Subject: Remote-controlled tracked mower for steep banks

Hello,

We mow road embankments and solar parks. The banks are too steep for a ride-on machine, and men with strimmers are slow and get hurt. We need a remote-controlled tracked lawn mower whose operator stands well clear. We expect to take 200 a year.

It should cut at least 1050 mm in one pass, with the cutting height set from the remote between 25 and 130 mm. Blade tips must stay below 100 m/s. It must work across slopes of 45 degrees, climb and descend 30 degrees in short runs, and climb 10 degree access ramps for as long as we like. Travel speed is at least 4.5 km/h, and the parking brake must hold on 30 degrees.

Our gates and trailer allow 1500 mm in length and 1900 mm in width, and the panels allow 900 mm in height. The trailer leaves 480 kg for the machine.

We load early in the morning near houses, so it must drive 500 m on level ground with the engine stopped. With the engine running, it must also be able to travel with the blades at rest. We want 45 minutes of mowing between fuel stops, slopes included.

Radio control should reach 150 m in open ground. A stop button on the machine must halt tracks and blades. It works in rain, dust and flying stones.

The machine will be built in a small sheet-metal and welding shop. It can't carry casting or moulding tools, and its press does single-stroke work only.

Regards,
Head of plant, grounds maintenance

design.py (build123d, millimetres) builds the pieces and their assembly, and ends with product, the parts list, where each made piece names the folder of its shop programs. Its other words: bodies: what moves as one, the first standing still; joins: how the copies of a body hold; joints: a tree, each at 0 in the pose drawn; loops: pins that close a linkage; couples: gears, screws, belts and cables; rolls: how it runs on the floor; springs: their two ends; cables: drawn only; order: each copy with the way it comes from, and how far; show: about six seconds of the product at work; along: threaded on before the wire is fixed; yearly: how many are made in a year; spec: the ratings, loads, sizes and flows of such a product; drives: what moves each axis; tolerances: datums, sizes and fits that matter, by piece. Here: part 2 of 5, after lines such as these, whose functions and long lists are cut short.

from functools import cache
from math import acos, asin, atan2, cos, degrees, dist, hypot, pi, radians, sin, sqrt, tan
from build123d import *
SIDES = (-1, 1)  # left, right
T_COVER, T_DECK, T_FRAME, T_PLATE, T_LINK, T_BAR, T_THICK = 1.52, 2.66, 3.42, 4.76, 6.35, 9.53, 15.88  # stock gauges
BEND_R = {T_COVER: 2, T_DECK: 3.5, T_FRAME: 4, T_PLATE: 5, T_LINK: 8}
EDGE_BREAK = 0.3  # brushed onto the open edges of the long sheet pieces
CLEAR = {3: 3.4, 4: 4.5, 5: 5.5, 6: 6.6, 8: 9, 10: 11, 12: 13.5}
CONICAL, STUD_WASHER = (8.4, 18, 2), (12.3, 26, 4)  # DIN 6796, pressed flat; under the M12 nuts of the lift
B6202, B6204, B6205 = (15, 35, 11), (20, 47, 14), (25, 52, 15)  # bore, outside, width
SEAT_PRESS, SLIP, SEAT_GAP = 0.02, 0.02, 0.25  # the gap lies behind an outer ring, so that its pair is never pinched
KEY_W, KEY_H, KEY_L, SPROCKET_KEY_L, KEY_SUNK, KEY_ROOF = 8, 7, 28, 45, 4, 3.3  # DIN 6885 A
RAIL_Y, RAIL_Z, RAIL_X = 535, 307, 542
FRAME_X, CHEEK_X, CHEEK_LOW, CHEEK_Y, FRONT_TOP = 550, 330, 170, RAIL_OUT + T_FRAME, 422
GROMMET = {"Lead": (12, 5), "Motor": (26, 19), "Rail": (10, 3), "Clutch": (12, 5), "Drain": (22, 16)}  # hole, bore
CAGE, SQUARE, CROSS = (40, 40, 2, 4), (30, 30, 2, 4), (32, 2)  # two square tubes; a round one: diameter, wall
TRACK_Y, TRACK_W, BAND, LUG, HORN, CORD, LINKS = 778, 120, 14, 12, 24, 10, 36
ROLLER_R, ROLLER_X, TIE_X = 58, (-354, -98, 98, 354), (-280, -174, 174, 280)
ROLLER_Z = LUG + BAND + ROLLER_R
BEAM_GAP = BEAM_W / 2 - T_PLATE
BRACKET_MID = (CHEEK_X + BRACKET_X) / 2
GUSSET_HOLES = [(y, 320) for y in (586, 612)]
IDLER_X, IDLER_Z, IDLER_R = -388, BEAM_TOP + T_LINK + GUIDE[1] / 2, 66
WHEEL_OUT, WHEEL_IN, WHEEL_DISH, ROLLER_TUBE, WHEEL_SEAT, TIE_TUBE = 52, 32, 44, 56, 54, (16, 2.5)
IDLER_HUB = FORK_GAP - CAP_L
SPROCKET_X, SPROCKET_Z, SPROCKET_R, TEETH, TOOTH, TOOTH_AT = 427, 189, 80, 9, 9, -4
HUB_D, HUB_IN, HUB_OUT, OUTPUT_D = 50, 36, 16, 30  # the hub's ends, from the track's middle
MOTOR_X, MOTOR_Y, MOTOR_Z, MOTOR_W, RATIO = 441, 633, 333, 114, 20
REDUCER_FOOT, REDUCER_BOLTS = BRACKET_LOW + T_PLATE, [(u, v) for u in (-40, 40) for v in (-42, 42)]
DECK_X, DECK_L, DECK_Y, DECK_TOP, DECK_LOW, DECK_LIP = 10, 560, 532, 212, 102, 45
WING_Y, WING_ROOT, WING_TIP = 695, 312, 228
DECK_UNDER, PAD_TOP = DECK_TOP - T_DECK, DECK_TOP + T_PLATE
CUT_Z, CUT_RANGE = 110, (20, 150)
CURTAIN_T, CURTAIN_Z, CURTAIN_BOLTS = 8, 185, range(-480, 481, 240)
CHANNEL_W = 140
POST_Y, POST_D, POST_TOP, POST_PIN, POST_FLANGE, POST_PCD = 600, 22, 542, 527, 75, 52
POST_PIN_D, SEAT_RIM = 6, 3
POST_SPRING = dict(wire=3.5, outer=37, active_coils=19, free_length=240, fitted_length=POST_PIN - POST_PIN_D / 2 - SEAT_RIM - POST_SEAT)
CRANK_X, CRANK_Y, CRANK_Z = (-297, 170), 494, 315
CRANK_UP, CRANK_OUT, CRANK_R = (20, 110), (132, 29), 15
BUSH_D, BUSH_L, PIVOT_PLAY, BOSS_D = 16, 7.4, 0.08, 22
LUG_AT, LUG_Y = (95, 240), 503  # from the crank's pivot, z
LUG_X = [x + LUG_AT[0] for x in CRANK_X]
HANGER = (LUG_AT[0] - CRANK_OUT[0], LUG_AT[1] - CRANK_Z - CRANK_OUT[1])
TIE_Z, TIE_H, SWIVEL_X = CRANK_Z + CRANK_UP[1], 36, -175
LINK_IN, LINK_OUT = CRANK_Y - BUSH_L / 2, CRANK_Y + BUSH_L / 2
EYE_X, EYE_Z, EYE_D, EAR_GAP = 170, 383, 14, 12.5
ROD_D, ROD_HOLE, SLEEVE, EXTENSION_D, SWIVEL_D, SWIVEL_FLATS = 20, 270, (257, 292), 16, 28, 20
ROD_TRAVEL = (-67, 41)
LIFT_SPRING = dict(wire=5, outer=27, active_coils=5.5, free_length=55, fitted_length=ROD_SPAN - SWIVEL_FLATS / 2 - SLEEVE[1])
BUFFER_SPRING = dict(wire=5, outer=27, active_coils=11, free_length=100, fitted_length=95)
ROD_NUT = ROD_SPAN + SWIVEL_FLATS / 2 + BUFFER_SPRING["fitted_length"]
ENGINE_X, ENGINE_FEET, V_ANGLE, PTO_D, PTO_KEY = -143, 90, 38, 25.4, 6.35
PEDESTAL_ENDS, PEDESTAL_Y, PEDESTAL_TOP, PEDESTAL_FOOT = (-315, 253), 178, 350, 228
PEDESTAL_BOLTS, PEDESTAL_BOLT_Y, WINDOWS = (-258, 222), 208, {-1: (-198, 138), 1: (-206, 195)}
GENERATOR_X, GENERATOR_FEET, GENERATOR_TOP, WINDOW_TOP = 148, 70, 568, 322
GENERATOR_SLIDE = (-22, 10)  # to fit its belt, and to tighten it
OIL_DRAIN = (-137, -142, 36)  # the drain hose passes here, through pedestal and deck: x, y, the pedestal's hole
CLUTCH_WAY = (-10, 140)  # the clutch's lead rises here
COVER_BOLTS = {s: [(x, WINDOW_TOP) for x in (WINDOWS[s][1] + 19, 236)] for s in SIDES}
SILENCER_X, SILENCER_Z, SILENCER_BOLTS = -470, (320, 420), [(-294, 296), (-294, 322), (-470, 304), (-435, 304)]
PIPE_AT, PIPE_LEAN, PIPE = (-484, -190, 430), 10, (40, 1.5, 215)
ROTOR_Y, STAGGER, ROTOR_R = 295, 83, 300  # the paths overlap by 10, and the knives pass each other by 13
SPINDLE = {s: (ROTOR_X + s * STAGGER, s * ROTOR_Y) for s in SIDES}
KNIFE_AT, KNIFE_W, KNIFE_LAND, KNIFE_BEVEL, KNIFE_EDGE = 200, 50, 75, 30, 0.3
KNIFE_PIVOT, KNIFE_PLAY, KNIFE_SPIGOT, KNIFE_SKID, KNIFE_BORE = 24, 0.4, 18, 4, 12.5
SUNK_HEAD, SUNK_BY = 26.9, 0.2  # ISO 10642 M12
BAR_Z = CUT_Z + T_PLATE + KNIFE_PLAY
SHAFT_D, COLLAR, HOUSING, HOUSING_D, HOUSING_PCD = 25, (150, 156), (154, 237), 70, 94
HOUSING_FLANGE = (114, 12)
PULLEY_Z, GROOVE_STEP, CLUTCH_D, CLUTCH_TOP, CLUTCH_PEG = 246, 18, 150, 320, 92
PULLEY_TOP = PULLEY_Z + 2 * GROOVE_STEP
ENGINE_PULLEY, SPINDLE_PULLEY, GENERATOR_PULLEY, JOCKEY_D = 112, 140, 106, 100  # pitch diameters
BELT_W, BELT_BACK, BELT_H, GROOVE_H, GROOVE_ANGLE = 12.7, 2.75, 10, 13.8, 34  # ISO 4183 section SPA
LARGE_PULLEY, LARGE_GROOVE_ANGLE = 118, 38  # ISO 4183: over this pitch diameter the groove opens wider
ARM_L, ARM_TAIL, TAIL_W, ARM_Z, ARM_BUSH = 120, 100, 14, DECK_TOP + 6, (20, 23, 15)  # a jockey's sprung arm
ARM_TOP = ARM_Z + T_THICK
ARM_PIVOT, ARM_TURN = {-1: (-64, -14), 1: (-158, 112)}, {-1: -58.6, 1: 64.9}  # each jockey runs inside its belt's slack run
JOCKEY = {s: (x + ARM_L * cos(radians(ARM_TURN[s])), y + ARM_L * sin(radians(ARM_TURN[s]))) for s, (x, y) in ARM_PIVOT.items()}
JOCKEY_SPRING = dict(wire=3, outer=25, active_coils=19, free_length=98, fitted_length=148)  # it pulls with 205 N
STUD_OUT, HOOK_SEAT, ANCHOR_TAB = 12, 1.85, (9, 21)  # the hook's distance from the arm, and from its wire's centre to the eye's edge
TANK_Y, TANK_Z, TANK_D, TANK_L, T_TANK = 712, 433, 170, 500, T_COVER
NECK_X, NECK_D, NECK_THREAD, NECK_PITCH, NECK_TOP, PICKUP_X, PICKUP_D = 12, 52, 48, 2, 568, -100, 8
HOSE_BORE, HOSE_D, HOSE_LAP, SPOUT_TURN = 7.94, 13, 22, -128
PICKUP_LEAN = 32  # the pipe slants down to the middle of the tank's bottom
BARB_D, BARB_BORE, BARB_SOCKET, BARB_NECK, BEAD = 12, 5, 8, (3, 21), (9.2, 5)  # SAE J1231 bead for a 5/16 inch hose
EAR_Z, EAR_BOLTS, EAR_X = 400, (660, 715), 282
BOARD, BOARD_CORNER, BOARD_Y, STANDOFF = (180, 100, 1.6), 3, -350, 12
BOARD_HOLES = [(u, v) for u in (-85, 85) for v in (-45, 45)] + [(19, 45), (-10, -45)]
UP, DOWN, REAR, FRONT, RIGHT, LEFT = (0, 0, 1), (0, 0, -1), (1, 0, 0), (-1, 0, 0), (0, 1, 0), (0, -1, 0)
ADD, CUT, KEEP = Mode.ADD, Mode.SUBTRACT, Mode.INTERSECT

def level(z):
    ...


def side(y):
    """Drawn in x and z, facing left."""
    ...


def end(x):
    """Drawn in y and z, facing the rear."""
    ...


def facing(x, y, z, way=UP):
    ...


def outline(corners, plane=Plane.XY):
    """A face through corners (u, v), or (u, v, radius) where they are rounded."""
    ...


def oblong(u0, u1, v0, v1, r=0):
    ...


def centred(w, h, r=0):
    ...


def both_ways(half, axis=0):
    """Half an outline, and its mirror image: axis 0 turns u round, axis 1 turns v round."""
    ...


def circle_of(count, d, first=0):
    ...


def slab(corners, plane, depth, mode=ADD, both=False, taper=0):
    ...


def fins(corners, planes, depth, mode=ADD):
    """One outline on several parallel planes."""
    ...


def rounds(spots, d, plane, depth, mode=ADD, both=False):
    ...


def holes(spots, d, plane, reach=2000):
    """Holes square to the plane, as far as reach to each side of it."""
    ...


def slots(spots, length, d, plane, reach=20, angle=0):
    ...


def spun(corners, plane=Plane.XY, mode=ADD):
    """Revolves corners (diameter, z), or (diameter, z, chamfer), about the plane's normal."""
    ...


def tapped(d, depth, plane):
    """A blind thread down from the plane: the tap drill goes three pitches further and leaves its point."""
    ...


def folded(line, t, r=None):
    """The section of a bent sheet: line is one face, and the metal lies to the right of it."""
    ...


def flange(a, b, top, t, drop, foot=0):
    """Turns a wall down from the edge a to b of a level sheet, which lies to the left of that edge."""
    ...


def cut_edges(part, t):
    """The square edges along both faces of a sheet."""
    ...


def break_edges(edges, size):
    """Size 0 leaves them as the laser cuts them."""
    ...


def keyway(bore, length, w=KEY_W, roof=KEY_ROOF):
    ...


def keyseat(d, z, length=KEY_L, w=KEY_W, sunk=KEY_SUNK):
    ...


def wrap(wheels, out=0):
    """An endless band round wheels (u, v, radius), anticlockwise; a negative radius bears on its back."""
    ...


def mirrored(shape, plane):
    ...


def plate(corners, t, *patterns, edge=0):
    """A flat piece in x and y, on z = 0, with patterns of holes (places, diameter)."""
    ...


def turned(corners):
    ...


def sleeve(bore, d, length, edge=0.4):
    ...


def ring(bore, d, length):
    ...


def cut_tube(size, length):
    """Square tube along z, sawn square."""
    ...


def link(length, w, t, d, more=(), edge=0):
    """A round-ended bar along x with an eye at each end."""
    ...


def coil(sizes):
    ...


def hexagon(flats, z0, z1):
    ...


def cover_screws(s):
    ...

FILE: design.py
def make_idler():
    d, seat, floor = 2 * IDLER_R, B6204[1] - SEAT_PRESS, IDLER_HUB - B6204[2] - SEAT_GAP
    return turned(both_ways([(d, 11, 2), (62, 11), (62, IDLER_HUB, 1), (seat, IDLER_HUB, 0.6), (seat, floor), (40, floor)], 1))


def make_skirt_tie():
    return ring(TIE_TUBE[0] - 2 * TIE_TUBE[1], TIE_TUBE[0], 2 * BEAM_GAP)


def make_sprocket():
    with BuildPart() as piece:
        with BuildSketch():
            Circle(SPROCKET_R)
            with PolarLocations(0, TEETH, TOOTH_AT):
                Polygon((SPROCKET_R - 4, -12), (SPROCKET_R + TOOTH, -5), (SPROCKET_R + TOOTH, 5), (SPROCKET_R - 4, 12), align=None)
        extrude(amount=T_THICK / 2, both=True)
        holes([(0, 0)], HUB_D + 0.3, Plane.XY)
        holes(circle_of(4, 104, 90), 28, Plane.XY)
    return piece.part


def make_sprocket_hub(stock=0):
    """Its origin is the track's middle plane, and z points outward. stock is left in the bore until it is welded."""
    bore, lead = OUTPUT_D - stock, 0.6 + stock / 2
    with BuildPart() as piece:
        spun([(bore, -HUB_IN, lead), (HUB_D + 10, -HUB_IN, 1), (HUB_D + 10, -T_THICK / 2), (HUB_D, -T_THICK / 2), (HUB_D, HUB_OUT, 1), (bore, HUB_OUT, lead)])
        keyway(OUTPUT_D, HUB_IN)
    return piece.part


def make_end_washer():
    """Hardened, so that it stays flat over a hub's bore under the bolt's full preload."""
    with BuildPart() as piece:
        rounds([(0, 0)], 40, Plane.XY, T_PLATE)
        holes([(0, 0)], 11.5, Plane.XY)
    return piece.part


# ---------------------------------------------------------------- deck

DECK_EDGE = both_ways([(DECK_L - BEND_R[T_DECK] - T_DECK, DECK_Y), (WING_ROOT, DECK_Y), (WING_TIP, WING_Y)])
POST_SPOTS = [(DECK_X + u, s * POST_Y + v) for s in SIDES for u, v in circle_of(4, POST_PCD)]
HOUSING_SPOTS = [(x + u, y + v) for x, y in SPINDLE.values() for u, v in circle_of(4, HOUSING_PCD, 45)]
PEDESTAL_SPOTS = [(x, s * PEDESTAL_BOLT_Y) for s in SIDES for x in PEDESTAL_BOLTS]
ARMS = [Pos(*ARM_PIVOT[s]) * Rot(0, 0, ARM_TURN[s]) for s in SIDES]
ANCHORS = [place * Pos(TAIL_W / 2 + STUD_OUT + JOCKEY_SPRING["fitted_length"], -ARM_TAIL) for place in ARMS]


def make_deck_top(edge=EDGE_BREAK):
    """Its rear wall reaches below the knives, as the skirts do; the front lip carries the curtain."""
    half = [(DECK_X + x, y) for x, y in DECK_EDGE]
    corners = half + [(x, -y) for x, y in reversed(half)]
    with BuildPart() as piece:
        slab(corners, level(DECK_UNDER), T_DECK)
        flange(corners[5], corners[6], DECK_TOP, T_DECK, DECK_LIP)
        flange(corners[11], corners[0], DECK_TOP, T_DECK, DECK_TOP - DECK_LOW)
        break_edges(cut_edges(piece.part, T_DECK), edge)
        holes([(y, CURTAIN_Z) for y in CURTAIN_BOLTS], CLEAR[8], end(DECK_X - DECK_L), 10)
        holes(list(SPINDLE.values()), HOUSING_D + 0.5, level(DECK_TOP), 10)
        holes(POST_SPOTS + HOUSING_SPOTS, CLEAR[8], level(DECK_TOP), 10)
        holes(PEDESTAL_SPOTS, CLEAR[10], level(DECK_TOP), 10)
        holes(cover_screws(-1) + cover_screws(1), CLEAR[8], level(DECK_TOP), 10)
        holes([OIL_DRAIN[:2]], GROMMET["Drain"][0], level(DECK_TOP), 10)
        for place in ANCHORS:
            slab(oblong(ANCHOR_TAB[0] - 0.2, ANCHOR_TAB[1] + 0.2, -T_PLATE / 2 - 0.2, T_PLATE / 2 + 0.2), Plane(place).offset(DECK_TOP), 10, CUT, both=True)
    return piece.part


def make_deck_curtain():
    """It lets standing grass in, and stops stones in the knives' plane at every cutting height."""
    return plate(oblong(-DECK_Y, DECK_Y, DECK_LOW - CURTAIN_Z, 15, 3), CURTAIN_T, ([(y, 0) for y in CURTAIN_BOLTS], CLEAR[8]))


def make_curtain_strip(edge=EDGE_BREAK):
    return plate(centred(2 * DECK_Y, 30, 3), T_DECK, ([(y, 0) for y in CURTAIN_BOLTS], CLEAR[8]), edge=edge)


def make_spindle_channel(edge=EDGE_BREAK):
    """It carries a spindle's housing from beam to beam. Its origin lies midway between them, under the deck."""
    half, length = CHANNEL_W / 2, LUG_X[1] - LUG_X[0] - SQUARE[0]
    with BuildPart() as piece:
        slab(folded([(-half, -SQUARE[1]), (-half, 0), (half, 0), (half, -SQUARE[1])], T_FRAME), Plane.YZ, length / 2, both=True)
        break_edges(cut_edges(piece.part, T_FRAME).filter_by(Axis.X), edge)
        holes([(STAGGER, 0)], HOUSING_D + 1, Plane.XY)
        holes([(STAGGER + u, v) for u, v in circle_of(4, HOUSING_PCD, 45)], CLEAR[8] + 1, Plane.XY)
    return piece.part


def make_deck_skirt(edge=EDGE_BREAK):
    with BuildPart() as piece:
        slab(folded(DECK_EDGE[::-1], T_DECK), Plane.XY, (DECK_UNDER - DECK_LOW) / 2, both=True)
        break_edges(cut_edges(piece.part, T_DECK), edge)
    return piece.part


DECK_BEAM_L = 2 * (DECK_Y - T_DECK)


def make_deck_beam():
    return cut_tube(SQUARE, DECK_BEAM_L)


def make_deck_rib(edge=EDGE_BREAK):
    return plate(both_ways([(330, 0), (330, 6), (290, 24, 10)]), T_PLATE, edge=edge)


def make_deck_pad(edge=EDGE_BREAK):
    """It spreads the post's and the lugs' loads. Its origin is the post's axis, and the deck's middle lies toward +y."""
    return plate(both_ways([(50, -42, 4), (148, 75, 4), (282, 75, 6), (282, 128, 6)]), T_PLATE, (circle_of(4, POST_PCD), CLEAR[8]), edge=edge)


def make_deck_lug():
    foot = PAD_TOP - LUG_AT[1]
    return plate([(-20, foot), (20, foot), (16, 16, 14), (-16, 16, 14)], T_LINK, ([(0, 0)], BUSH_D))


POST_L, POST_FOOT = POST_TOP - PAD_TOP - 1, 18


def make_post():
    with BuildPart() as piece:
        spun([(0, 0), (POST_FOOT, 0, 0.6), (POST_FOOT, T_LINK - 1), (POST_D, T_LINK - 1), (POST_D, POST_L, 1.5), (0, POST_L)])
        holes([(0, POST_PIN - PAD_TOP - 1)], POST_PIN_D + 0.2, Plane.YZ)
    return piece.part


def make_post_flange():
    with BuildPart() as piece:
        rounds([(0, 0)], POST_FLANGE, Plane.XY, T_LINK)
        holes([(0, 0)], POST_FOOT + 0.3, Plane.XY)
        holes(circle_of(4, POST_PCD), CLEAR[8], Plane.XY)
    return piece.part


def make_spring_seat():
    """Its spigot centres the post's spring."""
    return turned([(POST_D + 0.4, -5, 0.4), (29, -5, 0.6), (29, 0), (40, 0, 0.4), (40, SEAT_RIM, 0.6), (POST_D + 0.4, SEAT_RIM, 0.4)])


def make_post_spring():
    return coil(POST_SPRING)


ENGINE_SPOTS = [(ENGINE_X + u, v) for u, v in centred(2 * ENGINE_FEET, 2 * ENGINE_FEET)]
GENERATOR_SPOTS = [(GENERATOR_X + u, v) for u, v in centred(2 * GENERATOR_FEET, 2 * GENERATOR_FEET)]


def make_pedestal(edge=EDGE_BREAK):
    (x0, x1), y = PEDESTAL_ENDS, PEDESTAL_Y
    shift, slide = sum(GENERATOR_SLIDE) / 2, GENERATOR_SLIDE[1] - GENERATOR_SLIDE[0]
    with BuildPart() as piece:
        slab(folded(both_ways([(-PEDESTAL_FOOT, PAD_TOP), (-y, PAD_TOP), (-y, PEDESTAL_TOP)]), T_PLATE), end(x0), x1 - x0)
        for s in SIDES:
            a, b = WINDOWS[s]
            slab([(a, DECK_LOW), (b, DECK_LOW), (b, WINDOW_TOP, 20), (a, WINDOW_TOP, 20)], side(s * y), 60, CUT, both=True)
        break_edges(cut_edges(piece.part, T_PLATE), edge)
        for s in SIDES:
            holes(COVER_BOLTS[s] + SILENCER_BOLTS[:2], CLEAR[8], side(s * y), 10)
        holes([(ENGINE_X, 0)], 120, level(PEDESTAL_TOP), 10)
        holes(ENGINE_SPOTS, CLEAR[10], level(PEDESTAL_TOP), 10)
        holes([OIL_DRAIN[:2]], OIL_DRAIN[2], level(PEDESTAL_TOP), 10)
        holes([CLUTCH_WAY], GROMMET["Clutch"][0], level(PEDESTAL_TOP), 10)
        slots([(GENERATOR_X + shift, 0)], slide + 44, 44, level(PEDESTAL_TOP), 10)
        slots([(x + shift, y) for x, y in GENERATOR_SPOTS], slide + 2 * CLEAR[10], CLEAR[10], level(PEDESTAL_TOP), 10)
        holes(PEDESTAL_SPOTS, CLEAR[10], level(DECK_TOP), 10)
    return piece.part


def make_belt_guard(edge=EDGE_BREAK):
    """It shuts an end of the pedestal against fingers, and keeps its walls square."""
    y, top = PEDESTAL_Y - T_PLATE, PEDESTAL_TOP - T_PLATE
    return plate(both_ways([(y, PAD_TOP), (y, top - 6), (y - 6, top)]), T_DECK, edge=edge)


def make_clutch_peg():
    """It hangs from the pedestal and keeps the clutch's field and brake from turning."""
    return plate([(-10, PEDESTAL_TOP - T_PLATE), (-10, CLUTCH_TOP - 14, 4), (10, CLUTCH_TOP - 14, 4), (10, PEDESTAL_TOP - T_PLATE)], T_LINK)


def make_silencer_bracket():
    low = SILENCER_Z[0] - 4
    return plate([(-280, 282, 5), (-280, 338, 5), (-392, 338, 5), (-408, low, 5), (-485, low, 5), (-485, 291, 5), (-330, 282, 20)], T_PLATE, (SILENCER_BOLTS, CLEAR[8]))


def make_tailpipe():
    d, wall, length = PIPE
    return ring(d - 2 * wall, d, length)


# ---------------------------------------------------------------- cutters and belt drive

SPINDLE_ENDS, SPINDLE_THREAD = (BAR_Z + 1, PULLEY_TOP - 1), 24
SPINDLE_KEYS = ((BAR_Z + COLLAR[0]) / 2, PULLEY_Z + GROOVE_STEP)


def make_spindle():
    (z0, z1), d = SPINDLE_ENDS, SHAFT_D - SLIP
    with BuildPart() as piece:
        spun([(0, z0), (d, z0, 0.8), (d, COLLAR[0]), (33, COLLAR[0]), (33, COLLAR[1]), (d, COLLAR[1]), (d, z1, 0.8), (0, z1)])
        tapped(10, SPINDLE_THREAD, facing(0, 0, z0, DOWN))
        tapped(10, SPINDLE_THREAD, level(z1))
        for z in SPINDLE_KEYS:
            keyseat(SHAFT_D, z)
    return piece.part


BEARING_Z = (COLLAR[1], HOUSING[1] - B6205[2])


def make_spindle_housing():
    (z0, z1), (rim, thick), seat = HOUSING, HOUSING_FLANGE, B6205[1] - SEAT_PRESS
    lower, upper = BEARING_Z[0] + B6205[2] + SEAT_GAP, BEARING_Z[1]
    with BuildPart() as piece:
        spun([(seat, z0, 0.6), (HOUSING_D, z0, 1), (HOUSING_D, DECK_TOP), (rim, DECK_TOP, 0.6), (rim, DECK_TOP + thick, 1), (HOUSING_D, DECK_TOP + thick), (HOUSING_D, z1, 1),
              (seat, z1, 0.6), (seat, upper), (45, upper), (45, lower), (seat, lower)])
        holes(circle_of(4, HOUSING_PCD, 45), 8, Plane.XY)
    return piece.part


def make_bearing_spacer():
    return sleeve(SHAFT_D + 0.4, 32, BEARING_Z[1] - BEARING_Z[0] - B6205[2])


def make_pulley_spacer():
    return sleeve(SHAFT_D + 0.4, 32, PULLEY_Z - HOUSING[1])


def make_rotor_hub(stock=0):
    """Its upper rim is the grass shield under the housing. stock is left in the bore until it is welded."""
    seat, top, bore, lead = BAR_Z + T_BAR, COLLAR[0], SHAFT_D - stock, 0.6 + stock / 2
    with BuildPart() as piece:
        spun([(bore, BAR_Z, lead), (48, BAR_Z, 1), (48, seat), (60, seat), (60, top - 6), (68, top - 2), (68, top, 0.4), (bore, top, lead)])
        keyway(SHAFT_D, top)
    return piece.part


def make_knife_bar(edge=EDGE_BREAK):
    tip = KNIFE_AT + 28
    return plate(both_ways(both_ways([(60, 45, 100), (tip, 28, 12)], 1)), T_BAR, ([(0, 0)], 48.3), ([(-KNIFE_AT, 0), (KNIFE_AT, 0)], KNIFE_SPIGOT), edge=edge)


def make_knife_bush():
    """The knife swings on it. Its spigot takes the pull off the screw, and its skid shields the screw's head."""
    shoulder, mouth, spigot = BAR_Z - CUT_Z, SUNK_HEAD + 2 * SUNK_BY, KNIFE_SPIGOT - 0.15
    return turned([(mouth, -KNIFE_SKID), (36, -KNIFE_SKID, 2), (36, 0), (KNIFE_PIVOT, 0), (KNIFE_PIVOT, shoulder), (spigot, shoulder), (spigot, shoulder + 6, 0.5),
                   (KNIFE_BORE, shoulder + 6, 0.3), (KNIFE_BORE, (mouth - KNIFE_BORE) / 2 - KNIFE_SKID)])


KNIFE_TIP = ROTOR_R - KNIFE_AT


def make_knife():
    """A stone knocks it back, and it flies out again; its round tip never reaches further for that. Both long edges are bevelled from above."""
    half, run = KNIFE_W / 2, T_PLATE / tan(radians(KNIFE_BEVEL))
    with BuildPart() as piece:
        slab(oblong(-half, 2 * KNIFE_TIP, -half, half, 8), Plane.XY, T_PLATE)
        rounds([(0, 0)], 2 * KNIFE_TIP, Plane.XY, T_PLATE, KEEP)
        holes([(0, 0)], KNIFE_PIVOT + KNIFE_PLAY, Plane.XY)
        for k in (-1, 1):
            slab([(k * half, KNIFE_EDGE), (k * (half - run), T_PLATE + KNIFE_EDGE), (k * half, T_PLATE + KNIFE_EDGE)], end(KNIFE_TIP - KNIFE_LAND), KNIFE_LAND, CUT)
    return piece.part


def groove(pitch_d, z):
    flank = tan(radians((LARGE_GROOVE_ANGLE if pitch_d > LARGE_PULLEY else GROOVE_ANGLE) / 2))
    top, half = pitch_d + 2 * BELT_BACK, BELT_W / 2 + BELT_BACK * (flank - tan(radians(GROOVE_ANGLE / 2)))
    floor = half - GROOVE_H * flank
    return [(top, z - half), (top - 2 * GROOVE_H, z - floor), (top - 2 * GROOVE_H, z + floor), (top, z + half)]


def hub_pulley(pitch_d, bore=SHAFT_D, key=(KEY_W, KEY_ROOF)):
    d = pitch_d + 2 * BELT_BACK
    with BuildPart() as piece:
        spun([(bore, 0, 0.6), (d, 0, 0.6), *groove(pitch_d, GROOVE_STEP / 2), (d, GROOVE_STEP, 0.6), (48, GROOVE_STEP), (48, 2 * GROOVE_STEP, 1), (bore, 2 * GROOVE_STEP, 0.6)])
        keyway(bore, 2 * GROOVE_STEP, *key)
    return piece.part


def make_spindle_pulley():
    return hub_pulley(SPINDLE_PULLEY)


def make_generator_pulley():
    return hub_pulley(GENERATOR_PULLEY)


PTO_ROOF, PTO_KEY_L = 3, 88.9


def make_engine_pulley():
    """It drives the generator, above the clutch, and fits the engine's 1 inch shaft and 1/4 inch key."""
    return hub_pulley(ENGINE_PULLEY, PTO_D, (PTO_KEY, PTO_ROOF))


def make_jockey_pulley():
    d, seat, half, floor = JOCKEY_D + 2 * BELT_BACK, B6202[1] - SEAT_PRESS, GROOVE_STEP, GROOVE_STEP - B6202[2] - SEAT_GAP
    return turned([(seat, -half, 0.6), (d, -half, 0.6), *groove(JOCKEY_D, -half / 2), (d, 0, 0.6), (48, 0), (48, half, 1), (seat, half, 0.6), (seat, floor), (30, floor), (30, -floor), (seat, -floor)])


JOCKEY_WASHER, ARM_WASHER = 5, (10.5, 30, 2.5)


def make_jockey_post():
    """One bolt clamps it and both inner rings to the arm."""
    d, seat, top = B6202[0] - SLIP, PULLEY_Z - ARM_TOP, PULLEY_TOP - ARM_TOP - 0.5
    return turned([(10.5, 0, 0.4), (30, 0, 0.6), (30, 4), (20, seat - 3), (20, seat), (d, seat), (d, top, 0.5), (10.5, top, 0.4)])


def make_jockey_arm():
    """A bell crank about its pivot: the jockey stands on one leg, and the spring's stud is screwed through the other."""
    w, half, tip = 21, TAIL_W / 2, -ARM_TAIL - 12
    with BuildPart() as piece:
        slab([(-w, w, w - 1), (ARM_L + 16, 16, 14), (ARM_L + 16, -16, 14), (14, -w, 10), (half, 14 - ARM_TAIL), (half, tip, 4), (-half, tip, 4), (-half, 14 - ARM_TAIL), (-w + 2, -w, 10)], Plane.XY, T_THICK)
        holes([(-ARM_TAIL, T_THICK / 2)], 8, Plane.YZ)
        holes([(0, 0)], ARM_BUSH[1], Plane.XY)
        holes([(ARM_L, 0)], 10, Plane.XY)
    return piece.part


STUD_THREAD = (-8, -30)


def make_spring_stud():
    """Its origin is the end of the jockey's spring, which hooks into its flattened eye."""
    with BuildPart() as piece:
        spun([(0, 6), (8, 6, 1), (8, STUD_THREAD[1], 0.6), (0, STUD_THREAD[1])])
        for k in (-1, 1):
            slab(oblong(2 * k, 5 * k, -5, 5), level(STUD_THREAD[0] + 2), 20, CUT)
        holes([(0, HOOK_SEAT - 2.25)], 4.5, Plane.YZ)
    return piece.part


ARM_PIVOT_L = ARM_TOP - DECK_TOP + 1  # its end play covers the plate's thickness tolerance


def make_arm_pivot():
    d, foot = ARM_BUSH[0] - 0.06, ARM_Z - DECK_TOP
    return turned([(10, 0, 0.5), (44, 0, 0.4), (44, foot - 2), (40, foot), (d, foot), (d, ARM_PIVOT_L, 0.6), (10, ARM_PIVOT_L, 0.5)])


def make_spring_anchor():
    """Its origin is the end of the jockey's spring, which hooks into its hole. Its tab stands in a slot of the deck."""
    foot, (a, b) = DECK_TOP - ARM_Z - T_THICK / 2, ANCHOR_TAB
    return plate([(0, foot), (a, foot), (a, foot - 2), (b, foot - 2), (b, foot), (a + b, foot), (14, 8.5, 4), (-7, 8.5, 4), (-7, -8.5, 4), (0, -8.5)], T_PLATE, ([(3.5 - HOOK_SEAT, 0)], 7))


def make_jockey_spring():
    return coil(JOCKEY_SPRING)


def make_jockey_washer():
    """Thick enough to bridge the bearing's bore."""
    return sleeve(10.5, 21, JOCKEY_WASHER)


def make_jockey_spacer():
    return sleeve(B6202[0] + 0.3, 20, 2 * (GROOVE_STEP - B6202[2]))


# ---------------------------------------------------------------- lift linkage

def make_lift_crank():
    """A bell crank with a triangular window. Its origin is its pivot."""
    eyes = [(0, 0), CRANK_OUT, CRANK_UP]
    with BuildPart() as piece:
        extrude(Face(wrap([(*eye, CRANK_R) for eye in eyes])), T_LINK, dir=UP)
        slab([(19, 22, 4), (88, 37, 3), (29, 80, 4)], Plane.XY, T_LINK, CUT)
        holes(eyes, BUSH_D, Plane.XY)
    return piece.part


SWIVEL_ALONG = SWIVEL_X - CRANK_X[0] - CRANK_UP[0]


def tie_bar(t, edge):
    return link(CRANK_X[1] - CRANK_X[0], TIE_H, t, 10.3, [(SWIVEL_ALONG, BUSH_D)], edge)


def make_tie_bar(edge=EDGE_BREAK):
    """The outer one of a pair; its bolts' heads just pass the actuator."""
    return tie_bar(T_PLATE, edge)


def make_inner_tie_bar(edge=EDGE_BREAK):
    """It takes most of the bending, as the actuator pushes beside the bars."""
    return tie_bar(T_BAR, edge)


def make_hanger():
    return link(hypot(*HANGER), 2 * CRANK_R, T_LINK, 10.3)


def make_link_bush():
    return sleeve(10.2, BUSH_D - PIVOT_PLAY, BUSH_L, 0.3)


LUG_BUSH_L = LUG_Y + BUSH_L / 2 - LINK_IN


def make_lug_bush():
    collar, d = LUG_BUSH_L - BUSH_L, BUSH_D - PIVOT_PLAY
    return turned([(10.2, 0, 0.3), (22, 0, 0.4), (22, collar), (d, collar), (d, LUG_BUSH_L, 0.3), (10.2, LUG_BUSH_L, 0.3)])


def make_eye_bush():
    return sleeve(8.2, EYE_D - PIVOT_PLAY, EAR_GAP, 0.3)


RELIEF, LAND = (9.4, 2.65), 1.2  # behind an M12 thread: diameter and width, and the land that centres the washer


def stud(shoulder, tip):
    start = shoulder + LAND
    return [(12, shoulder), (12, start), (RELIEF[0], start), (RELIEF[0], start + RELIEF[1]), (12, start + RELIEF[1]), (12, tip, 1.2), (0, tip)]


SWIVEL_NECK, SWIVEL_STUD = RAIL_Y - LINK_OUT - T_PLATE - 0.4, RAIL_Y - LINK_IN + T_BAR + 0.4
SWIVEL_END, SWIVEL_TIP, SWIVEL_FLAT_L = -16, SWIVEL_STUD + 22, 18


def make_swivel():
    """The rod extension passes through it along x; its journal, along z, turns in both tie bars."""
    d = BUSH_D - PIVOT_PLAY
    with BuildPart() as piece:
        spun([(0, SWIVEL_END), (SWIVEL_D, SWIVEL_END, 1), (SWIVEL_D, SWIVEL_NECK), (d, SWIVEL_NECK), (d, SWIVEL_STUD, 0.3), *stud(SWIVEL_STUD, SWIVEL_TIP)])
        for k in (-1, 1):
            slab(oblong(k * SWIVEL_FLATS / 2, k * SWIVEL_D, -SWIVEL_D, SWIVEL_D), level(SWIVEL_END), SWIVEL_FLAT_L - SWIVEL_END, CUT)
        holes([(0, 0)], EXTENSION_D + 0.5, Plane.YZ)
    return piece.part


ROD_TIP, EXTENSION_TIP = SLEEVE[1] - 10, ROD_NUT + 22


def make_rod_extension():
    """Its z runs from the actuator's eye along the rod."""
    z0, z1 = SLEEVE
    with BuildPart() as piece:
        spun([(ROD_D + 0.1, z0, 0.5), (28, z0, 0.6), (28, z1, 0.4), (EXTENSION_D, z1), (EXTENSION_D, ROD_NUT, 0.4), *stud(ROD_NUT, EXTENSION_TIP),
              (0, ROD_TIP + 1), (ROD_D + 0.1, ROD_TIP + 1)])
        holes([(0, ROD_HOLE)], 6.2, Plane.YZ)
    return piece.part

def make_stud_washer():
    """Thick enough to carry a spring's or a tie bar's load to the stud's narrow shoulder."""
    return sleeve(*STUD_WASHER, 0.3)


def make_lift_spring():
    return coil(LIFT_SPRING)


def make_buffer_spring():
    return coil(BUFFER_SPRING)


# ---------------------------------------------------------------- fuel tank

NECK_HOLE, PICKUP_HOLE = NECK_D / 2 + 0.1, (11, PICKUP_D + 0.3)
NECK_FLARE = NECK_HOLE / sqrt((TANK_D / 2 - T_TANK) ** 2 - NECK_HOLE ** 2)  # the hole is cut before rolling, so its sides point to the axis


def make_tank_shell():
    with BuildPart() as piece:
        spun([(TANK_D - 2 * T_TANK, -TANK_L / 2), (TANK_D, -TANK_L / 2), (TANK_D, TANK_L / 2), (TANK_D - 2 * T_TANK, TANK_L / 2)], Plane.YZ)
        for z in (TANK_D / 2 - 10, TANK_D / 2 + 2):
            with BuildSketch(facing(NECK_X, 0, z)):
                add(Face(Wire([Edge.make_spline([(NECK_HOLE * u, NECK_FLARE * z * v) for u, v in circle_of(24, 2)], periodic=True)])))
        loft(ruled=True, mode=CUT)
        slots([(PICKUP_X, 0)], *PICKUP_HOLE, level(TANK_D / 2))
    return piece.part


def make_tank_end():
    with BuildPart() as piece:
        rounds([(0, 0)], TANK_D, Plane.XY, T_DECK)
    return piece.part


NECK_L, NECK_THREAD_L = 60, 18


def make_tank_neck():
    return turned([(40, -NECK_L, 0.5), (NECK_D, -NECK_L, 0.5), (NECK_D, -NECK_THREAD_L - 4, 0.5), (NECK_THREAD, -NECK_THREAD_L - 4), (NECK_THREAD, 0, 1.5), (40, 0, 0.4)])


PICKUP_RISE, PICKUP_R, PICKUP_SPOUT = 200, 20, 20
PICKUP_LEG, SPOUT_WAY = Vector(-sin(radians(PICKUP_LEAN)), 0, cos(radians(PICKUP_LEAN))), Vector(cos(radians(SPOUT_TURN)), sin(radians(SPOUT_TURN)), 0)
PICKUP_BEND = round(degrees(acos(PICKUP_LEG.dot(SPOUT_WAY))))
PICKUP_KNEE = PICKUP_R * tan(radians(PICKUP_BEND / 2))
SPOUT_END = Pos(0, 0, PICKUP_RISE + PICKUP_KNEE) * Rot(0, PICKUP_BEND, 0) * Pos(0, 0, PICKUP_KNEE + PICKUP_SPOUT)


def make_pickup_pipe():
    """Its origin is its mouth."""
    with BuildPart() as piece:
        with BuildLine(Plane.XZ):
            FilletPolyline((0, 0), (0, PICKUP_RISE + PICKUP_KNEE), (SPOUT_END.position.X, SPOUT_END.position.Z), radius=PICKUP_R)
        with BuildSketch():
            Circle(PICKUP_D / 2)
            Circle(PICKUP_D / 2 - 1, mode=CUT)
        sweep()
    return piece.part


BARB_TIP = BARB_NECK[1] + BEAD[1]


def make_hose_barb():
    """Its origin is the pipe's end. The hose's clip sits behind the bead."""
    (root, bead), socket = BARB_NECK, PICKUP_D + 0.2
    return turned([(BARB_BORE, 0), (socket, 0), (socket, -BARB_SOCKET), (BARB_D, -BARB_SOCKET), (BARB_D, root), (PICKUP_D, root), (PICKUP_D, bead),
                   (BEAD[0], bead), (BEAD[0], bead + 1), (PICKUP_D - 1, BARB_TIP), (BARB_BORE, BARB_TIP)])


def make_tank_ear():
    x0 = TANK_L / 2 + T_DECK - EAR_X
    return plate([(x0, -45), (16, -45, 6), (16, 45, 6), (x0, 45)], T_PLATE, ([(0, k * (EAR_BOLTS[1] - EAR_BOLTS[0]) / 2) for k in (-1, 1)], CLEAR[8]))


def make_rear_tank_bracket():
    y0, y1, low = GUSSET_HOLES[0][0] - 14, EAR_BOLTS[1] + 16, GUSSET_HOLES[0][1] - 16
    with BuildPart() as piece:
        slab(folded([(EAR_X - 16, EAR_Z), (CHEEK_X, EAR_Z), (CHEEK_X, low)], T_PLATE), side(y1), y1 - y0)
        slab([(y0, low, 6), (y0 + 60, low, 6), (y1, EAR_Z - 30, 6), (y1, EAR_Z), (y1 - 88, EAR_Z), (y1 - 88, EAR_Z - 28, 6), (y0, low + 36, 6)], Plane.YZ, CHEEK_X, KEEP)
        holes(GUSSET_HOLES, CLEAR[8], end(CHEEK_X), 10)
        holes([(EAR_X, y) for y in EAR_BOLTS], CLEAR[8], level(EAR_Z), 10)
    return piece.part


def make_front_tank_bracket():
    return mirrored(make_rear_tank_bracket(), Plane.YZ)


def make_controller_board():
    return plate(centred(*BOARD[:2], BOARD_CORNER), BOARD[2], (BOARD_HOLES, 3.2))


# ---------------------------------------------------------------- bought: tracks and belts

TRACK_WHEELS = [(SPROCKET_X, SPROCKET_Z, SPROCKET_R), (IDLER_X, IDLER_Z, IDLER_R), (ROLLER_X[0], ROLLER_Z, ROLLER_R), (ROLLER_X[-1], ROLLER_Z, ROLLER_R)]
TREAD = [(3, -60), (23, -60), (23, -43), (10, -20), (10, -8), (-8, -8), (-8, -15), (-23, -15), (-23, -32), (-7, -32), (3, -48)]


def track_link():
    """What each pitch carries, about the cord line: x along the track, z outward."""
    with BuildPart() as piece:
        slab(TREAD, level(BAND - CORD - 4), LUG + 4, taper=11)
        fins(oblong(-30, 30, BAND - CORD + LUG - 1.5, BAND + LUG), [side(y) for y in range(-48, -14, 9)], 2, CUT)
        slab(oblong(-17, 17, 13.5, 30), facing(0, 0, 1 - CORD, DOWN), HORN + 1, taper=11)
        mirror(about=Plane.XZ)
        slab(oblong(-6, 8, -11, 11), level(BAND - CORD - 2), 4)  # the pad over a steel core
    return piece.part


def make_track():
    cord = wrap(TRACK_WHEELS, CORD)
    first = cord.param_at_point((SPROCKET_X + (SPROCKET_R + CORD) * cos(radians(TOOTH_AT)), SPROCKET_Z + (SPROCKET_R + CORD) * sin(radians(TOOTH_AT))))
    stations = []
    for k in range(LINKS):
        spot, way = cord.position_at((first + k / LINKS) % 1), cord.tangent_at((first + k / LINKS) % 1)
        stations.append(Plane((spot.X, 0, spot.Y), x_dir=(-way.X, 0, -way.Y), z_dir=(way.Y, 0, -way.X)))
    pitch = track_link()
    lugs = [station * lug for station in stations for lug in pitch.solids()]
    lugs = [lug.split(Plane.XY) if lug.bounding_box().min.Z < -0.01 else lug for lug in lugs]
    with BuildPart() as piece:
        extrude(Plane.XZ * Face(wrap(TRACK_WHEELS, BAND), [wrap(TRACK_WHEELS)]), TRACK_W / 2, both=True)
        extrude(Plane.XZ * Face(wrap(TRACK_WHEELS, BAND + 1), [wrap(TRACK_WHEELS, BAND - 1)]), 1, both=True)  # the mould's seam
        with Locations(*[station.offset(-CORD) for station in stations]):
            Box(30, 22, 2 * TOOTH + 2, mode=CUT)
        add(lugs, clean=False)
    return piece.part


def v_belt(wheels):
    """About its middle plane; wheels (x, y, pitch radius)."""
    path, inner = wrap(wheels), BELT_H - BELT_BACK
    half = BELT_W / 2 - BELT_H * tan(radians(GROOVE_ANGLE / 2))
    spot, way = path.position_at(0), path.tangent_at(0)
    with BuildPart() as piece:
        sweep(outline(both_ways([(BELT_BACK, BELT_W / 2), (-inner, half)], 1), Plane(spot, way.cross(Vector(UP)), way)), path)
    return piece.part


ENGINE_WHEEL = (ENGINE_X, 0, ENGINE_PULLEY / 2)


def cutter_belt(s):
    return v_belt([ENGINE_WHEEL, (*SPINDLE[s], SPINDLE_PULLEY / 2), (*JOCKEY[s], JOCKEY_D / 2)])


def make_generator_belt():
    return v_belt([ENGINE_WHEEL, (GENERATOR_X, 0, GENERATOR_PULLEY / 2)])


# ---------------------------------------------------------------- bought: blade clutch

def make_clutch_rotor():
    """Hub, armature and pulley, engaged. With the coil off, leaf springs lay the armature on the brake and the hub runs free"""
    d = ENGINE_PULLEY + 2 * BELT_BACK
    with BuildPart() as piece:
        spun([(PTO_D, PULLEY_Z, 0.6), (d, PULLEY_Z, 0.6), *[c for k in (0.5, 1.5) for c in groove(ENGINE_PULLEY, PULLEY_Z + k * GROOVE_STEP)], (d, PULLEY_TOP + 3),
              (CLUTCH_D, PULLEY_TOP + 3), (CLUTCH_D, PULLEY_TOP + 15), (45, PULLEY_TOP + 15), (45, CLUTCH_TOP - 1.8), (54, CLUTCH_TOP - 1.8), (54, CLUTCH_TOP), (PTO_D, CLUTCH_TOP, 0.6)])
        keyway(PTO_D, CLUTCH_TOP, PTO_KEY, PTO_ROOF)
    return piece.part


def make_clutch_field():
    low, top = PULLEY_TOP + 15.3, CLUTCH_TOP - 2
    with BuildPart() as piece:
        spun([(45.2, low), (CLUTCH_D, low), (CLUTCH_D, top), (45.2, top)])
        slab(oblong(-CLUTCH_PEG - 18, -CLUTCH_D / 2 + 15, -16, 16, 6), level(top - 4), 4)
        slab(oblong(-CLUTCH_PEG - 12, -CLUTCH_PEG + 12, -T_LINK / 2 - 0.5, T_LINK / 2 + 0.5), level(top - 4), 4, CUT)
    return piece.part


# ---------------------------------------------------------------- bought: gearmotors

OUTPUT_SEAT = TRACK_Y - HUB_IN - MOTOR_Y  # from the motor's axis out to the shaft's shoulder
OUTPUT_TIP = OUTPUT_SEAT + HUB_IN + HUB_OUT - 1
OUTPUT_KEY = (OUTPUT_SEAT + OUTPUT_TIP) / 2
AXIS_OFFSET, AXIS_DROP, FOOT_DROP = SPROCKET_X - MOTOR_X, SPROCKET_Z - MOTOR_Z, REDUCER_FOOT - MOTOR_Z
REDUCER_SPOTS = [(BRACKET_MID - MOTOR_X + u, v) for u, v in REDUCER_BOLTS]
MOTOR_CORNERS, STANDPIPE = centred(MOTOR_W - 20, MOTOR_W - 20), (-88, -38, 40)


@cache
def make_left_reducer_case():
    """Its origin is the middle of the motor's flange."""
    output = facing(AXIS_OFFSET, 0, AXIS_DROP, LEFT)
    with BuildPart() as piece:
        slab(oblong(-62, 50, -56, 56, 10), level(FOOT_DROP), 22)
        slab(oblong(-72, 48, FOOT_DROP + 8, -84, 30), Plane.XZ, 46, both=True)
        rounds([(0, 0)], 84, level(-90), 80)
        for z, high in ((-74, 16), (-44, 18)):
            slab(centred(100, 108, 12), level(z), high)
            rounds([(0, -108), (0, 108)], 122, level(z), high, CUT)
        rounds(centred(78, 84), 9, level(-26), 2)
        slab(centred(MOTOR_W, MOTOR_W, 10), level(-11), 11)
        rounds(MOTOR_CORNERS, 10, level(-19), 8)
        spun([(0, 0), (104, 0), (104, 54), (72, 66), (64, OUTPUT_SEAT - 6), (0, OUTPUT_SEAT - 6)], output)
        rounds([STANDPIPE[:2]], 20, level(-110), STANDPIPE[2] + 110)  # oil standpipe
        rounds([(-38, -100)], 14, end(-88), 30)
        spun([(0, -41), (37, -41), (37, 17), (97, 17), (97, 39), (37, 39), (37, OUTPUT_SEAT), (0, OUTPUT_SEAT)], output, CUT)
        rounds([(0, 0)], 21, level(AXIS_DROP + 21), 200, CUT)
        rounds([(0, 0)], 35, level(AXIS_DROP + 21), 26, CUT)
        rounds(REDUCER_SPOTS, 10, level(FOOT_DROP), 20, CUT)
    return piece.part


def make_right_reducer_case():
    return mirrored(make_left_reducer_case(), Plane.XZ)


def make_filler_cap():
    with BuildPart() as piece:
        hexagon(26, 0, 12)
    return piece.part


def make_reducer_output():
    """The crown wheel and its shaft; z points outward from the motor's axis."""
    tip = OUTPUT_TIP
    with BuildPart() as piece:
        spun([(0, -40), (36.8, -40), (36.8, 17.5), (96, 17.5), (96, 38), (36.8, 38), (36.8, OUTPUT_SEAT), (OUTPUT_D - SLIP, OUTPUT_SEAT), (OUTPUT_D - SLIP, tip, 0.8), (0, tip)])
        rounds([(0, 0)], 10, level(tip - 26), 26, CUT)
        keyseat(OUTPUT_D, OUTPUT_KEY, SPROCKET_KEY_L)
    return piece.part


MOTOR_L = 160


def make_motor_case():
    with BuildPart() as piece:
        slab(centred(MOTOR_W, MOTOR_W, 10), Plane.XY, MOTOR_L)
        rounds(centred(MOTOR_W - 12, MOTOR_W - 12), 32, level(14), MOTOR_L, CUT)
        with BuildSketch(level(16)):
            with PolarLocations(MOTOR_W / 2, 4):
                with Locations(*[(0, k * v) for k in (-1, 1) for v in (14, 19, 24, 29)]):
                    Rectangle(8, 2.5)
        extrude(amount=MOTOR_L - 26, mode=CUT)
        rounds(MOTOR_CORNERS, 13, level(14), 8)
        rounds(MOTOR_CORNERS, 6, level(18), 4, CUT)
        spun([(0, 0), (20.2, 0), (20.2, 20), (65, 20), (65, 140), (20.2, 140), (20.2, MOTOR_L), (0, MOTOR_L)], mode=CUT)
    return piece.part


def make_motor_brake():
    return turned([(20.2, 0), (96, 0), (96, 34, 5), (0, 34), (0, 25), (20.2, 25)])


def make_motor_rotor():
    """With the hypoid pinion on its lower end."""
    low = AXIS_DROP + 22
    return turned([(0, low), (34, low), (34, low + 24), (20, low + 24), (20, 21), (64, 21), (64, 139), (20, 139), (20, MOTOR_L + 24), (0, MOTOR_L + 24)])


# ---------------------------------------------------------------- bought: actuators

def make_actuator_case():
    """Its origin is the eye; the rod runs along z, and the motor lies toward x."""
    with BuildPart() as piece:
        with BuildSketch(level(14)):
            with Locations((24, 0)):
                SlotOverall(98, 44)
        extrude(amount=28)
        fillet(piece.edges().group_by(Axis.Z)[0], 3)
        with BuildSketch(level(26)):  # the gearbox's seam
            with Locations((24, 0)):
                SlotOverall(100, 46)
                SlotOverall(97, 43, mode=CUT)
        extrude(amount=0.8, mode=CUT)
        slab(centred(40, 40, 7), level(42), 136)
        slab(centred(43, 43, 8), level(42), 10)
        for k in (-1, 1):
            slab(oblong(-12, 12, k * 18.5, k * 21), level(52), 118, CUT)
        spun([(0, 42), (43, 42), (43, 124), (41, 124), (41, 130, 1.5), (0, 130)], facing(50, 0, 0))
        slab([(-12, 14), (-12, -12, 11), (12, -12, 11), (12, 14)], Plane.XZ, 6, both=True)
        rounds([(0, 24)], 10, end(70), 12)
        rounds([(u, v) for u in (-18, 62) for v in (-8, 8)], 6, level(12), 3)
        holes([(0, 0)], EYE_D, Plane.XZ)
        rounds([(0, 0)], ROD_D + 0.1, level(112 + ROD_TRAVEL[0]), 200, CUT)
    return piece.part


def make_actuator_rod():
    with BuildPart() as piece:
        spun([(0, 112), (ROD_D, 112), (ROD_D, ROD_TIP, 0.8), (0, ROD_TIP)])
        holes([(0, ROD_HOLE)], 6.2, Plane.YZ)
    return piece.part


# ---------------------------------------------------------------- bought: engine, about the crankshaft at the mounting face

CASE_TOP, SHROUD_TOP, HEAD_Z, HEAD_OUT, FAN_D, DRAIN_SPOUT = 218, 338, 136, 258, 222, 10
PTO_SHOULDER, PTO_END = CLUTCH_TOP + 2 * GROOVE_STEP - PEDESTAL_TOP, PULLEY_Z + 1 - PEDESTAL_TOP
SHROUD_PLAN = [(-229, 105), (-208, 152, 20), (-165, 195, 20), (-95, 195, 40), (40, 145)]
CLEANER_PLAN = [(-192, 78, 6), (-232, 105, 6), (-312, 105, 25), (-345, 62, 30)]
REGULATOR_AT, REGULATOR_EARS, SHROUD_BOSS_Z = (71, -122, 176), (-34, 34), CASE_TOP + 14
SHROUD_BOSSES = [*[facing(-50, s * 184, SHROUD_BOSS_Z, (0, s, 0)) for s in SIDES], *[Plane(Rot(0, 0, s * 40) * Location(facing(157, 0, SHROUD_BOSS_Z, REAR))) for s in SIDES]]
EXHAUST_PORTS = [(-225 * cos(radians(V_ANGLE)), s * 225 * sin(radians(V_ANGLE))) for s in SIDES]


def cylinder_axis(s, out=0):
    """Across one cylinder of the V: u level, v up."""
    way = Vector(-cos(radians(V_ANGLE)), s * sin(radians(V_ANGLE)), 0)
    return Plane(way * out + Vector(0, 0, HEAD_Z), Vector(UP).cross(way), way)


def cylinder(s):
    with BuildPart() as piece:
        slab(centred(92, 96, 30), cylinder_axis(s, 80), HEAD_OUT - 80)
        slab(centred(116, 128, 12), cylinder_axis(s, 214), HEAD_OUT - 214)
        fins(centred(118, 128, 12), [cylinder_axis(s, out) for out in range(132, 210, 12)], 4)
    return piece.part


def make_engine_block():
    cylinders = [cylinder(s) for s in SIDES]
    with BuildPart() as piece:
        spun([(0, 0), (236, 0), (256, 66), (272, 66), (272, 80), (0, 80)])
        slab(oblong(-105, 128, -118, 118, 60), level(80), CASE_TOP - 80)
        rounds(centred(2 * ENGINE_FEET, 2 * ENGINE_FEET), 34, Plane.XY, 40)
        rounds(circle_of(10, 272, 18), 18, level(52), 36)
        rounds(circle_of(10, 272, 18), 11, level(88), 7)
        fins(oblong(-124, 124, 80, 140), [end(x) for x in (-20, 50, 82)], 4)
        fins(oblong(-124, 124, 184, CASE_TOP), [end(x) for x in (-14, 10, 34)], 5)
        rounds([(13, 147)], 60, side(-110), 16)  # filter boss
        slab(oblong(78, 118, -168, -90, 14), level(30), 84)  # oil filler boss
        fins([(-160, 32), (-172, 32), (-172, 106, 4), (-160, 106)], [end(x) for x in (86, 106)], 4)
        rounds([(58, 104)], 16, side(-100), 24)  # earth boss
        rounds([(OIL_DRAIN[0] - ENGINE_X, 32)], 24, side(-110), 22)  # oil drain
        rounds([(OIL_DRAIN[0] - ENGINE_X, 32)], 20, side(-132), 20)  # drain valve
        rounds([(OIL_DRAIN[0] - ENGINE_X, OIL_DRAIN[1])], 12, level(DRAIN_SPOUT), 20)
        slab(oblong(52, 90, REGULATOR_AT[1], -100), level(134), CASE_TOP - 134)
        slab(oblong(20, 100, 100, 190, 30), level(CASE_TOP - 20), 20)  # starter mount
        rounds([(0, 0)], 35.2, Plane.XY, CASE_TOP, CUT)
        rounds([(0, 0)], 60, Plane.XY, PTO_SHOULDER + 3, CUT)
        rounds(centred(2 * ENGINE_FEET, 2 * ENGINE_FEET), 10, Plane.XY, 28, CUT)
        add(cylinders)
    return piece.part


def make_crankshaft():
    """With the flywheel and its fan."""
    with BuildPart() as piece:
        spun([(0, PTO_END), (PTO_D - SLIP, PTO_END, 0.8), (PTO_D - SLIP, PTO_SHOULDER), (35, PTO_SHOULDER), (35, CASE_TOP + 1), (200, CASE_TOP + 1), (200, 290), (60, 290), (40, 315), (0, 315)])
        with BuildSketch(level(290)):
            with PolarLocations(78, 12):
                Rectangle(42, 3, rotation=25)
        extrude(amount=32)
        rounds([(0, 0)], 11.11, level(PTO_END), 34, CUT)
        keyseat(PTO_D, (PTO_END + PTO_SHOULDER) / 2, PTO_KEY_L, PTO_KEY, PTO_KEY - PTO_ROOF + 0.2)
    return piece.part


def make_engine_shroud():
    with BuildPart() as piece:
        with BuildSketch(level(CASE_TOP)):
            add(outline(both_ways(SHROUD_PLAN, 1)))
            Circle(hypot(*SHROUD_PLAN[-1]))
        extrude(amount=SHROUD_TOP - CASE_TOP)
        for s in SIDES:
            slab([(s * 140, SHROUD_TOP), (s * 196, SHROUD_TOP - 46), (s * 196, SHROUD_TOP)], end(-240), 400, CUT)
        chamfer([e for e in piece.edges().group_by(Axis.Z)[-1] if e.geom_type == GeomType.CIRCLE and e.center().X > 0], 8)
        slab(both_ways([(-200, 100), (-306, 100, 25), (-338, 58, 30)], 1), level(CASE_TOP + 8), SHROUD_TOP - CASE_TOP - 42)
        slab(both_ways([c[:2] for c in CLEANER_PLAN], 1), level(SHROUD_TOP - 34), 40, CUT)
        spun([(0, SHROUD_TOP), (280, SHROUD_TOP), (272, SHROUD_TOP + 4), (0, SHROUD_TOP + 4)])
        slab([(-184, -72, 4), (-152, -42, 4), (-152, 42, 4), (-184, 72, 4)], level(SHROUD_TOP), 1.5)
        for s in SIDES:
            for k in range(3):
                x, y = -196 + 26 * k, 124 + 2 * k
                slab([(x, s * y), (x + 5, s * y), (x + 57 - 6 * k, s * (y - 50 + 11 * k)), (x + 52 - 6 * k, s * (y - 50 + 11 * k))], level(SHROUD_TOP), 1.5)
        for boss in SHROUD_BOSSES:
            rounds([(0, 0)], 20, boss.offset(-30), 30)
        rounds([(0, 0)], FAN_D, level(CASE_TOP), 200, CUT)
    return piece.part


def make_air_cleaner_cover():
    base = SHROUD_TOP - 34
    with BuildPart() as piece:
        slab(both_ways(CLEANER_PLAN, 1), level(base), 40)
        chamfer(piece.edges().group_by(Axis.Z)[-1], 5)
        slab(oblong(-318, -228, -52, 52, 14), level(base + 38), 3, CUT)
        rounds([(-277, -76), (-277, 76)], 34, level(base + 40), 7)
        for y in (-76, 76):
            slab(oblong(-293, -261, y - 3.5, y + 3.5, 3), level(base + 47), 9)
    return piece.part


def make_fan_ring():
    z = SHROUD_TOP + 4
    return turned([(FAN_D, z), (256, z), (248, z + 6), (FAN_D, z + 6)])


def make_fan_grille():
    z = SHROUD_TOP + 4
    with BuildPart() as piece:
        with BuildSketch(level(z)):
            for r in range(FAN_D // 2, 40, -10):
                Circle(r)
                Circle(r - 4, mode=CUT)
            Circle(32)
            with PolarLocations(69, 12, 15):
                Rectangle(80, 3.5)
            with PolarLocations(84, 4, 60):
                Circle(9)
        extrude(amount=5)
        rounds([(0, 0)], 52, level(z + 5), 1.5)
    return piece.part


def make_valve_cover():
    with BuildPart() as piece:
        slab(centred(112, 112, 14), Plane.XY, 6)
        slab(centred(102, 96, 18), level(6), 34, taper=10)
        rounds(centred(94, 96), 11, level(6), 7)
        for v in (-21, -7, 7, 21):
            slab(oblong(-51, 51, v - 2, v + 2), level(12), 20)
    return piece.part


def make_left_baffle():
    """The bright tin that leads the cooling air round a cylinder."""
    line = [(-146, -190), (-92, -184), (-36, -140)]
    with BuildPart() as piece:
        slab(folded(line, T_TANK), level(76), CASE_TOP - 76)
        slab(folded([(x, y - T_TANK) for x, y in line], T_TANK), level(CASE_TOP - 22), 5)
    return piece.part


def make_right_baffle():
    return mirrored(make_left_baffle(), Plane.XZ)


def make_oil_filter():
    return turned([(0, 0), (72, 0), (72, 8), (68, 8), (68, 66, 6), (0, 66)])


def make_dipstick_tube():
    return turned([(0, 0), (22, 0), (22, 90), (30, 110), (30, 156), (0, 156)])


def make_dipstick_cap():
    with BuildPart() as piece:
        spun([(0, 0), (48, 0), (48, 16, 2), (0, 16)])
        rounds(circle_of(16, 50), 5, Plane.XY, 16, CUT)
    return piece.part


def make_engine_regulator():
    with BuildPart() as piece:
        slab(centred(38, 54, 3), Plane.XY, 18)
        for u in range(-15, 16, 6):
            slab(oblong(u - 1.5, u + 1.5, -30, 30), level(11), 8, CUT)
        slab(oblong(-7, 7, REGULATOR_EARS[0] - 7, REGULATOR_EARS[1] + 7, 6), Plane.XY, 4)
    return piece.part


def make_engine_screw():
    """The flanged head of one of the engine's own screws."""
    with BuildPart() as piece:
        rounds([(0, 0)], 13, Plane.XY, 1.5)
        hexagon(8, 1.5, 6.5)
    return piece.part


def make_starter_motor():
    return turned([(0, 0), (66, 0), (66, 110, 5), (0, 110)])


def make_plug_cap():
    return turned([(0, 0), (22, 0), (22, 26), (16, 34), (16, 44, 2), (0, 44)])


def make_fuel_pump():
    return plate(centred(32, 40, 4), 30)


def make_pump_bracket():
    return plate(oblong(-16, 16, -21.5, -20), 30)


def make_lifting_eye():
    with BuildPart() as piece:
        slab([(-46, 57), (46, 57), (46, 80), (-10, 80), (-46, 70)], Plane.XY, 3)
        slab(oblong(-10, 46, 77, 80), level(3), 34)
        holes([(18, 22)], 16, side(78), 5)
        rounds([(-36, 63), (30, 66)], 10, level(3), 5)
    return piece.part
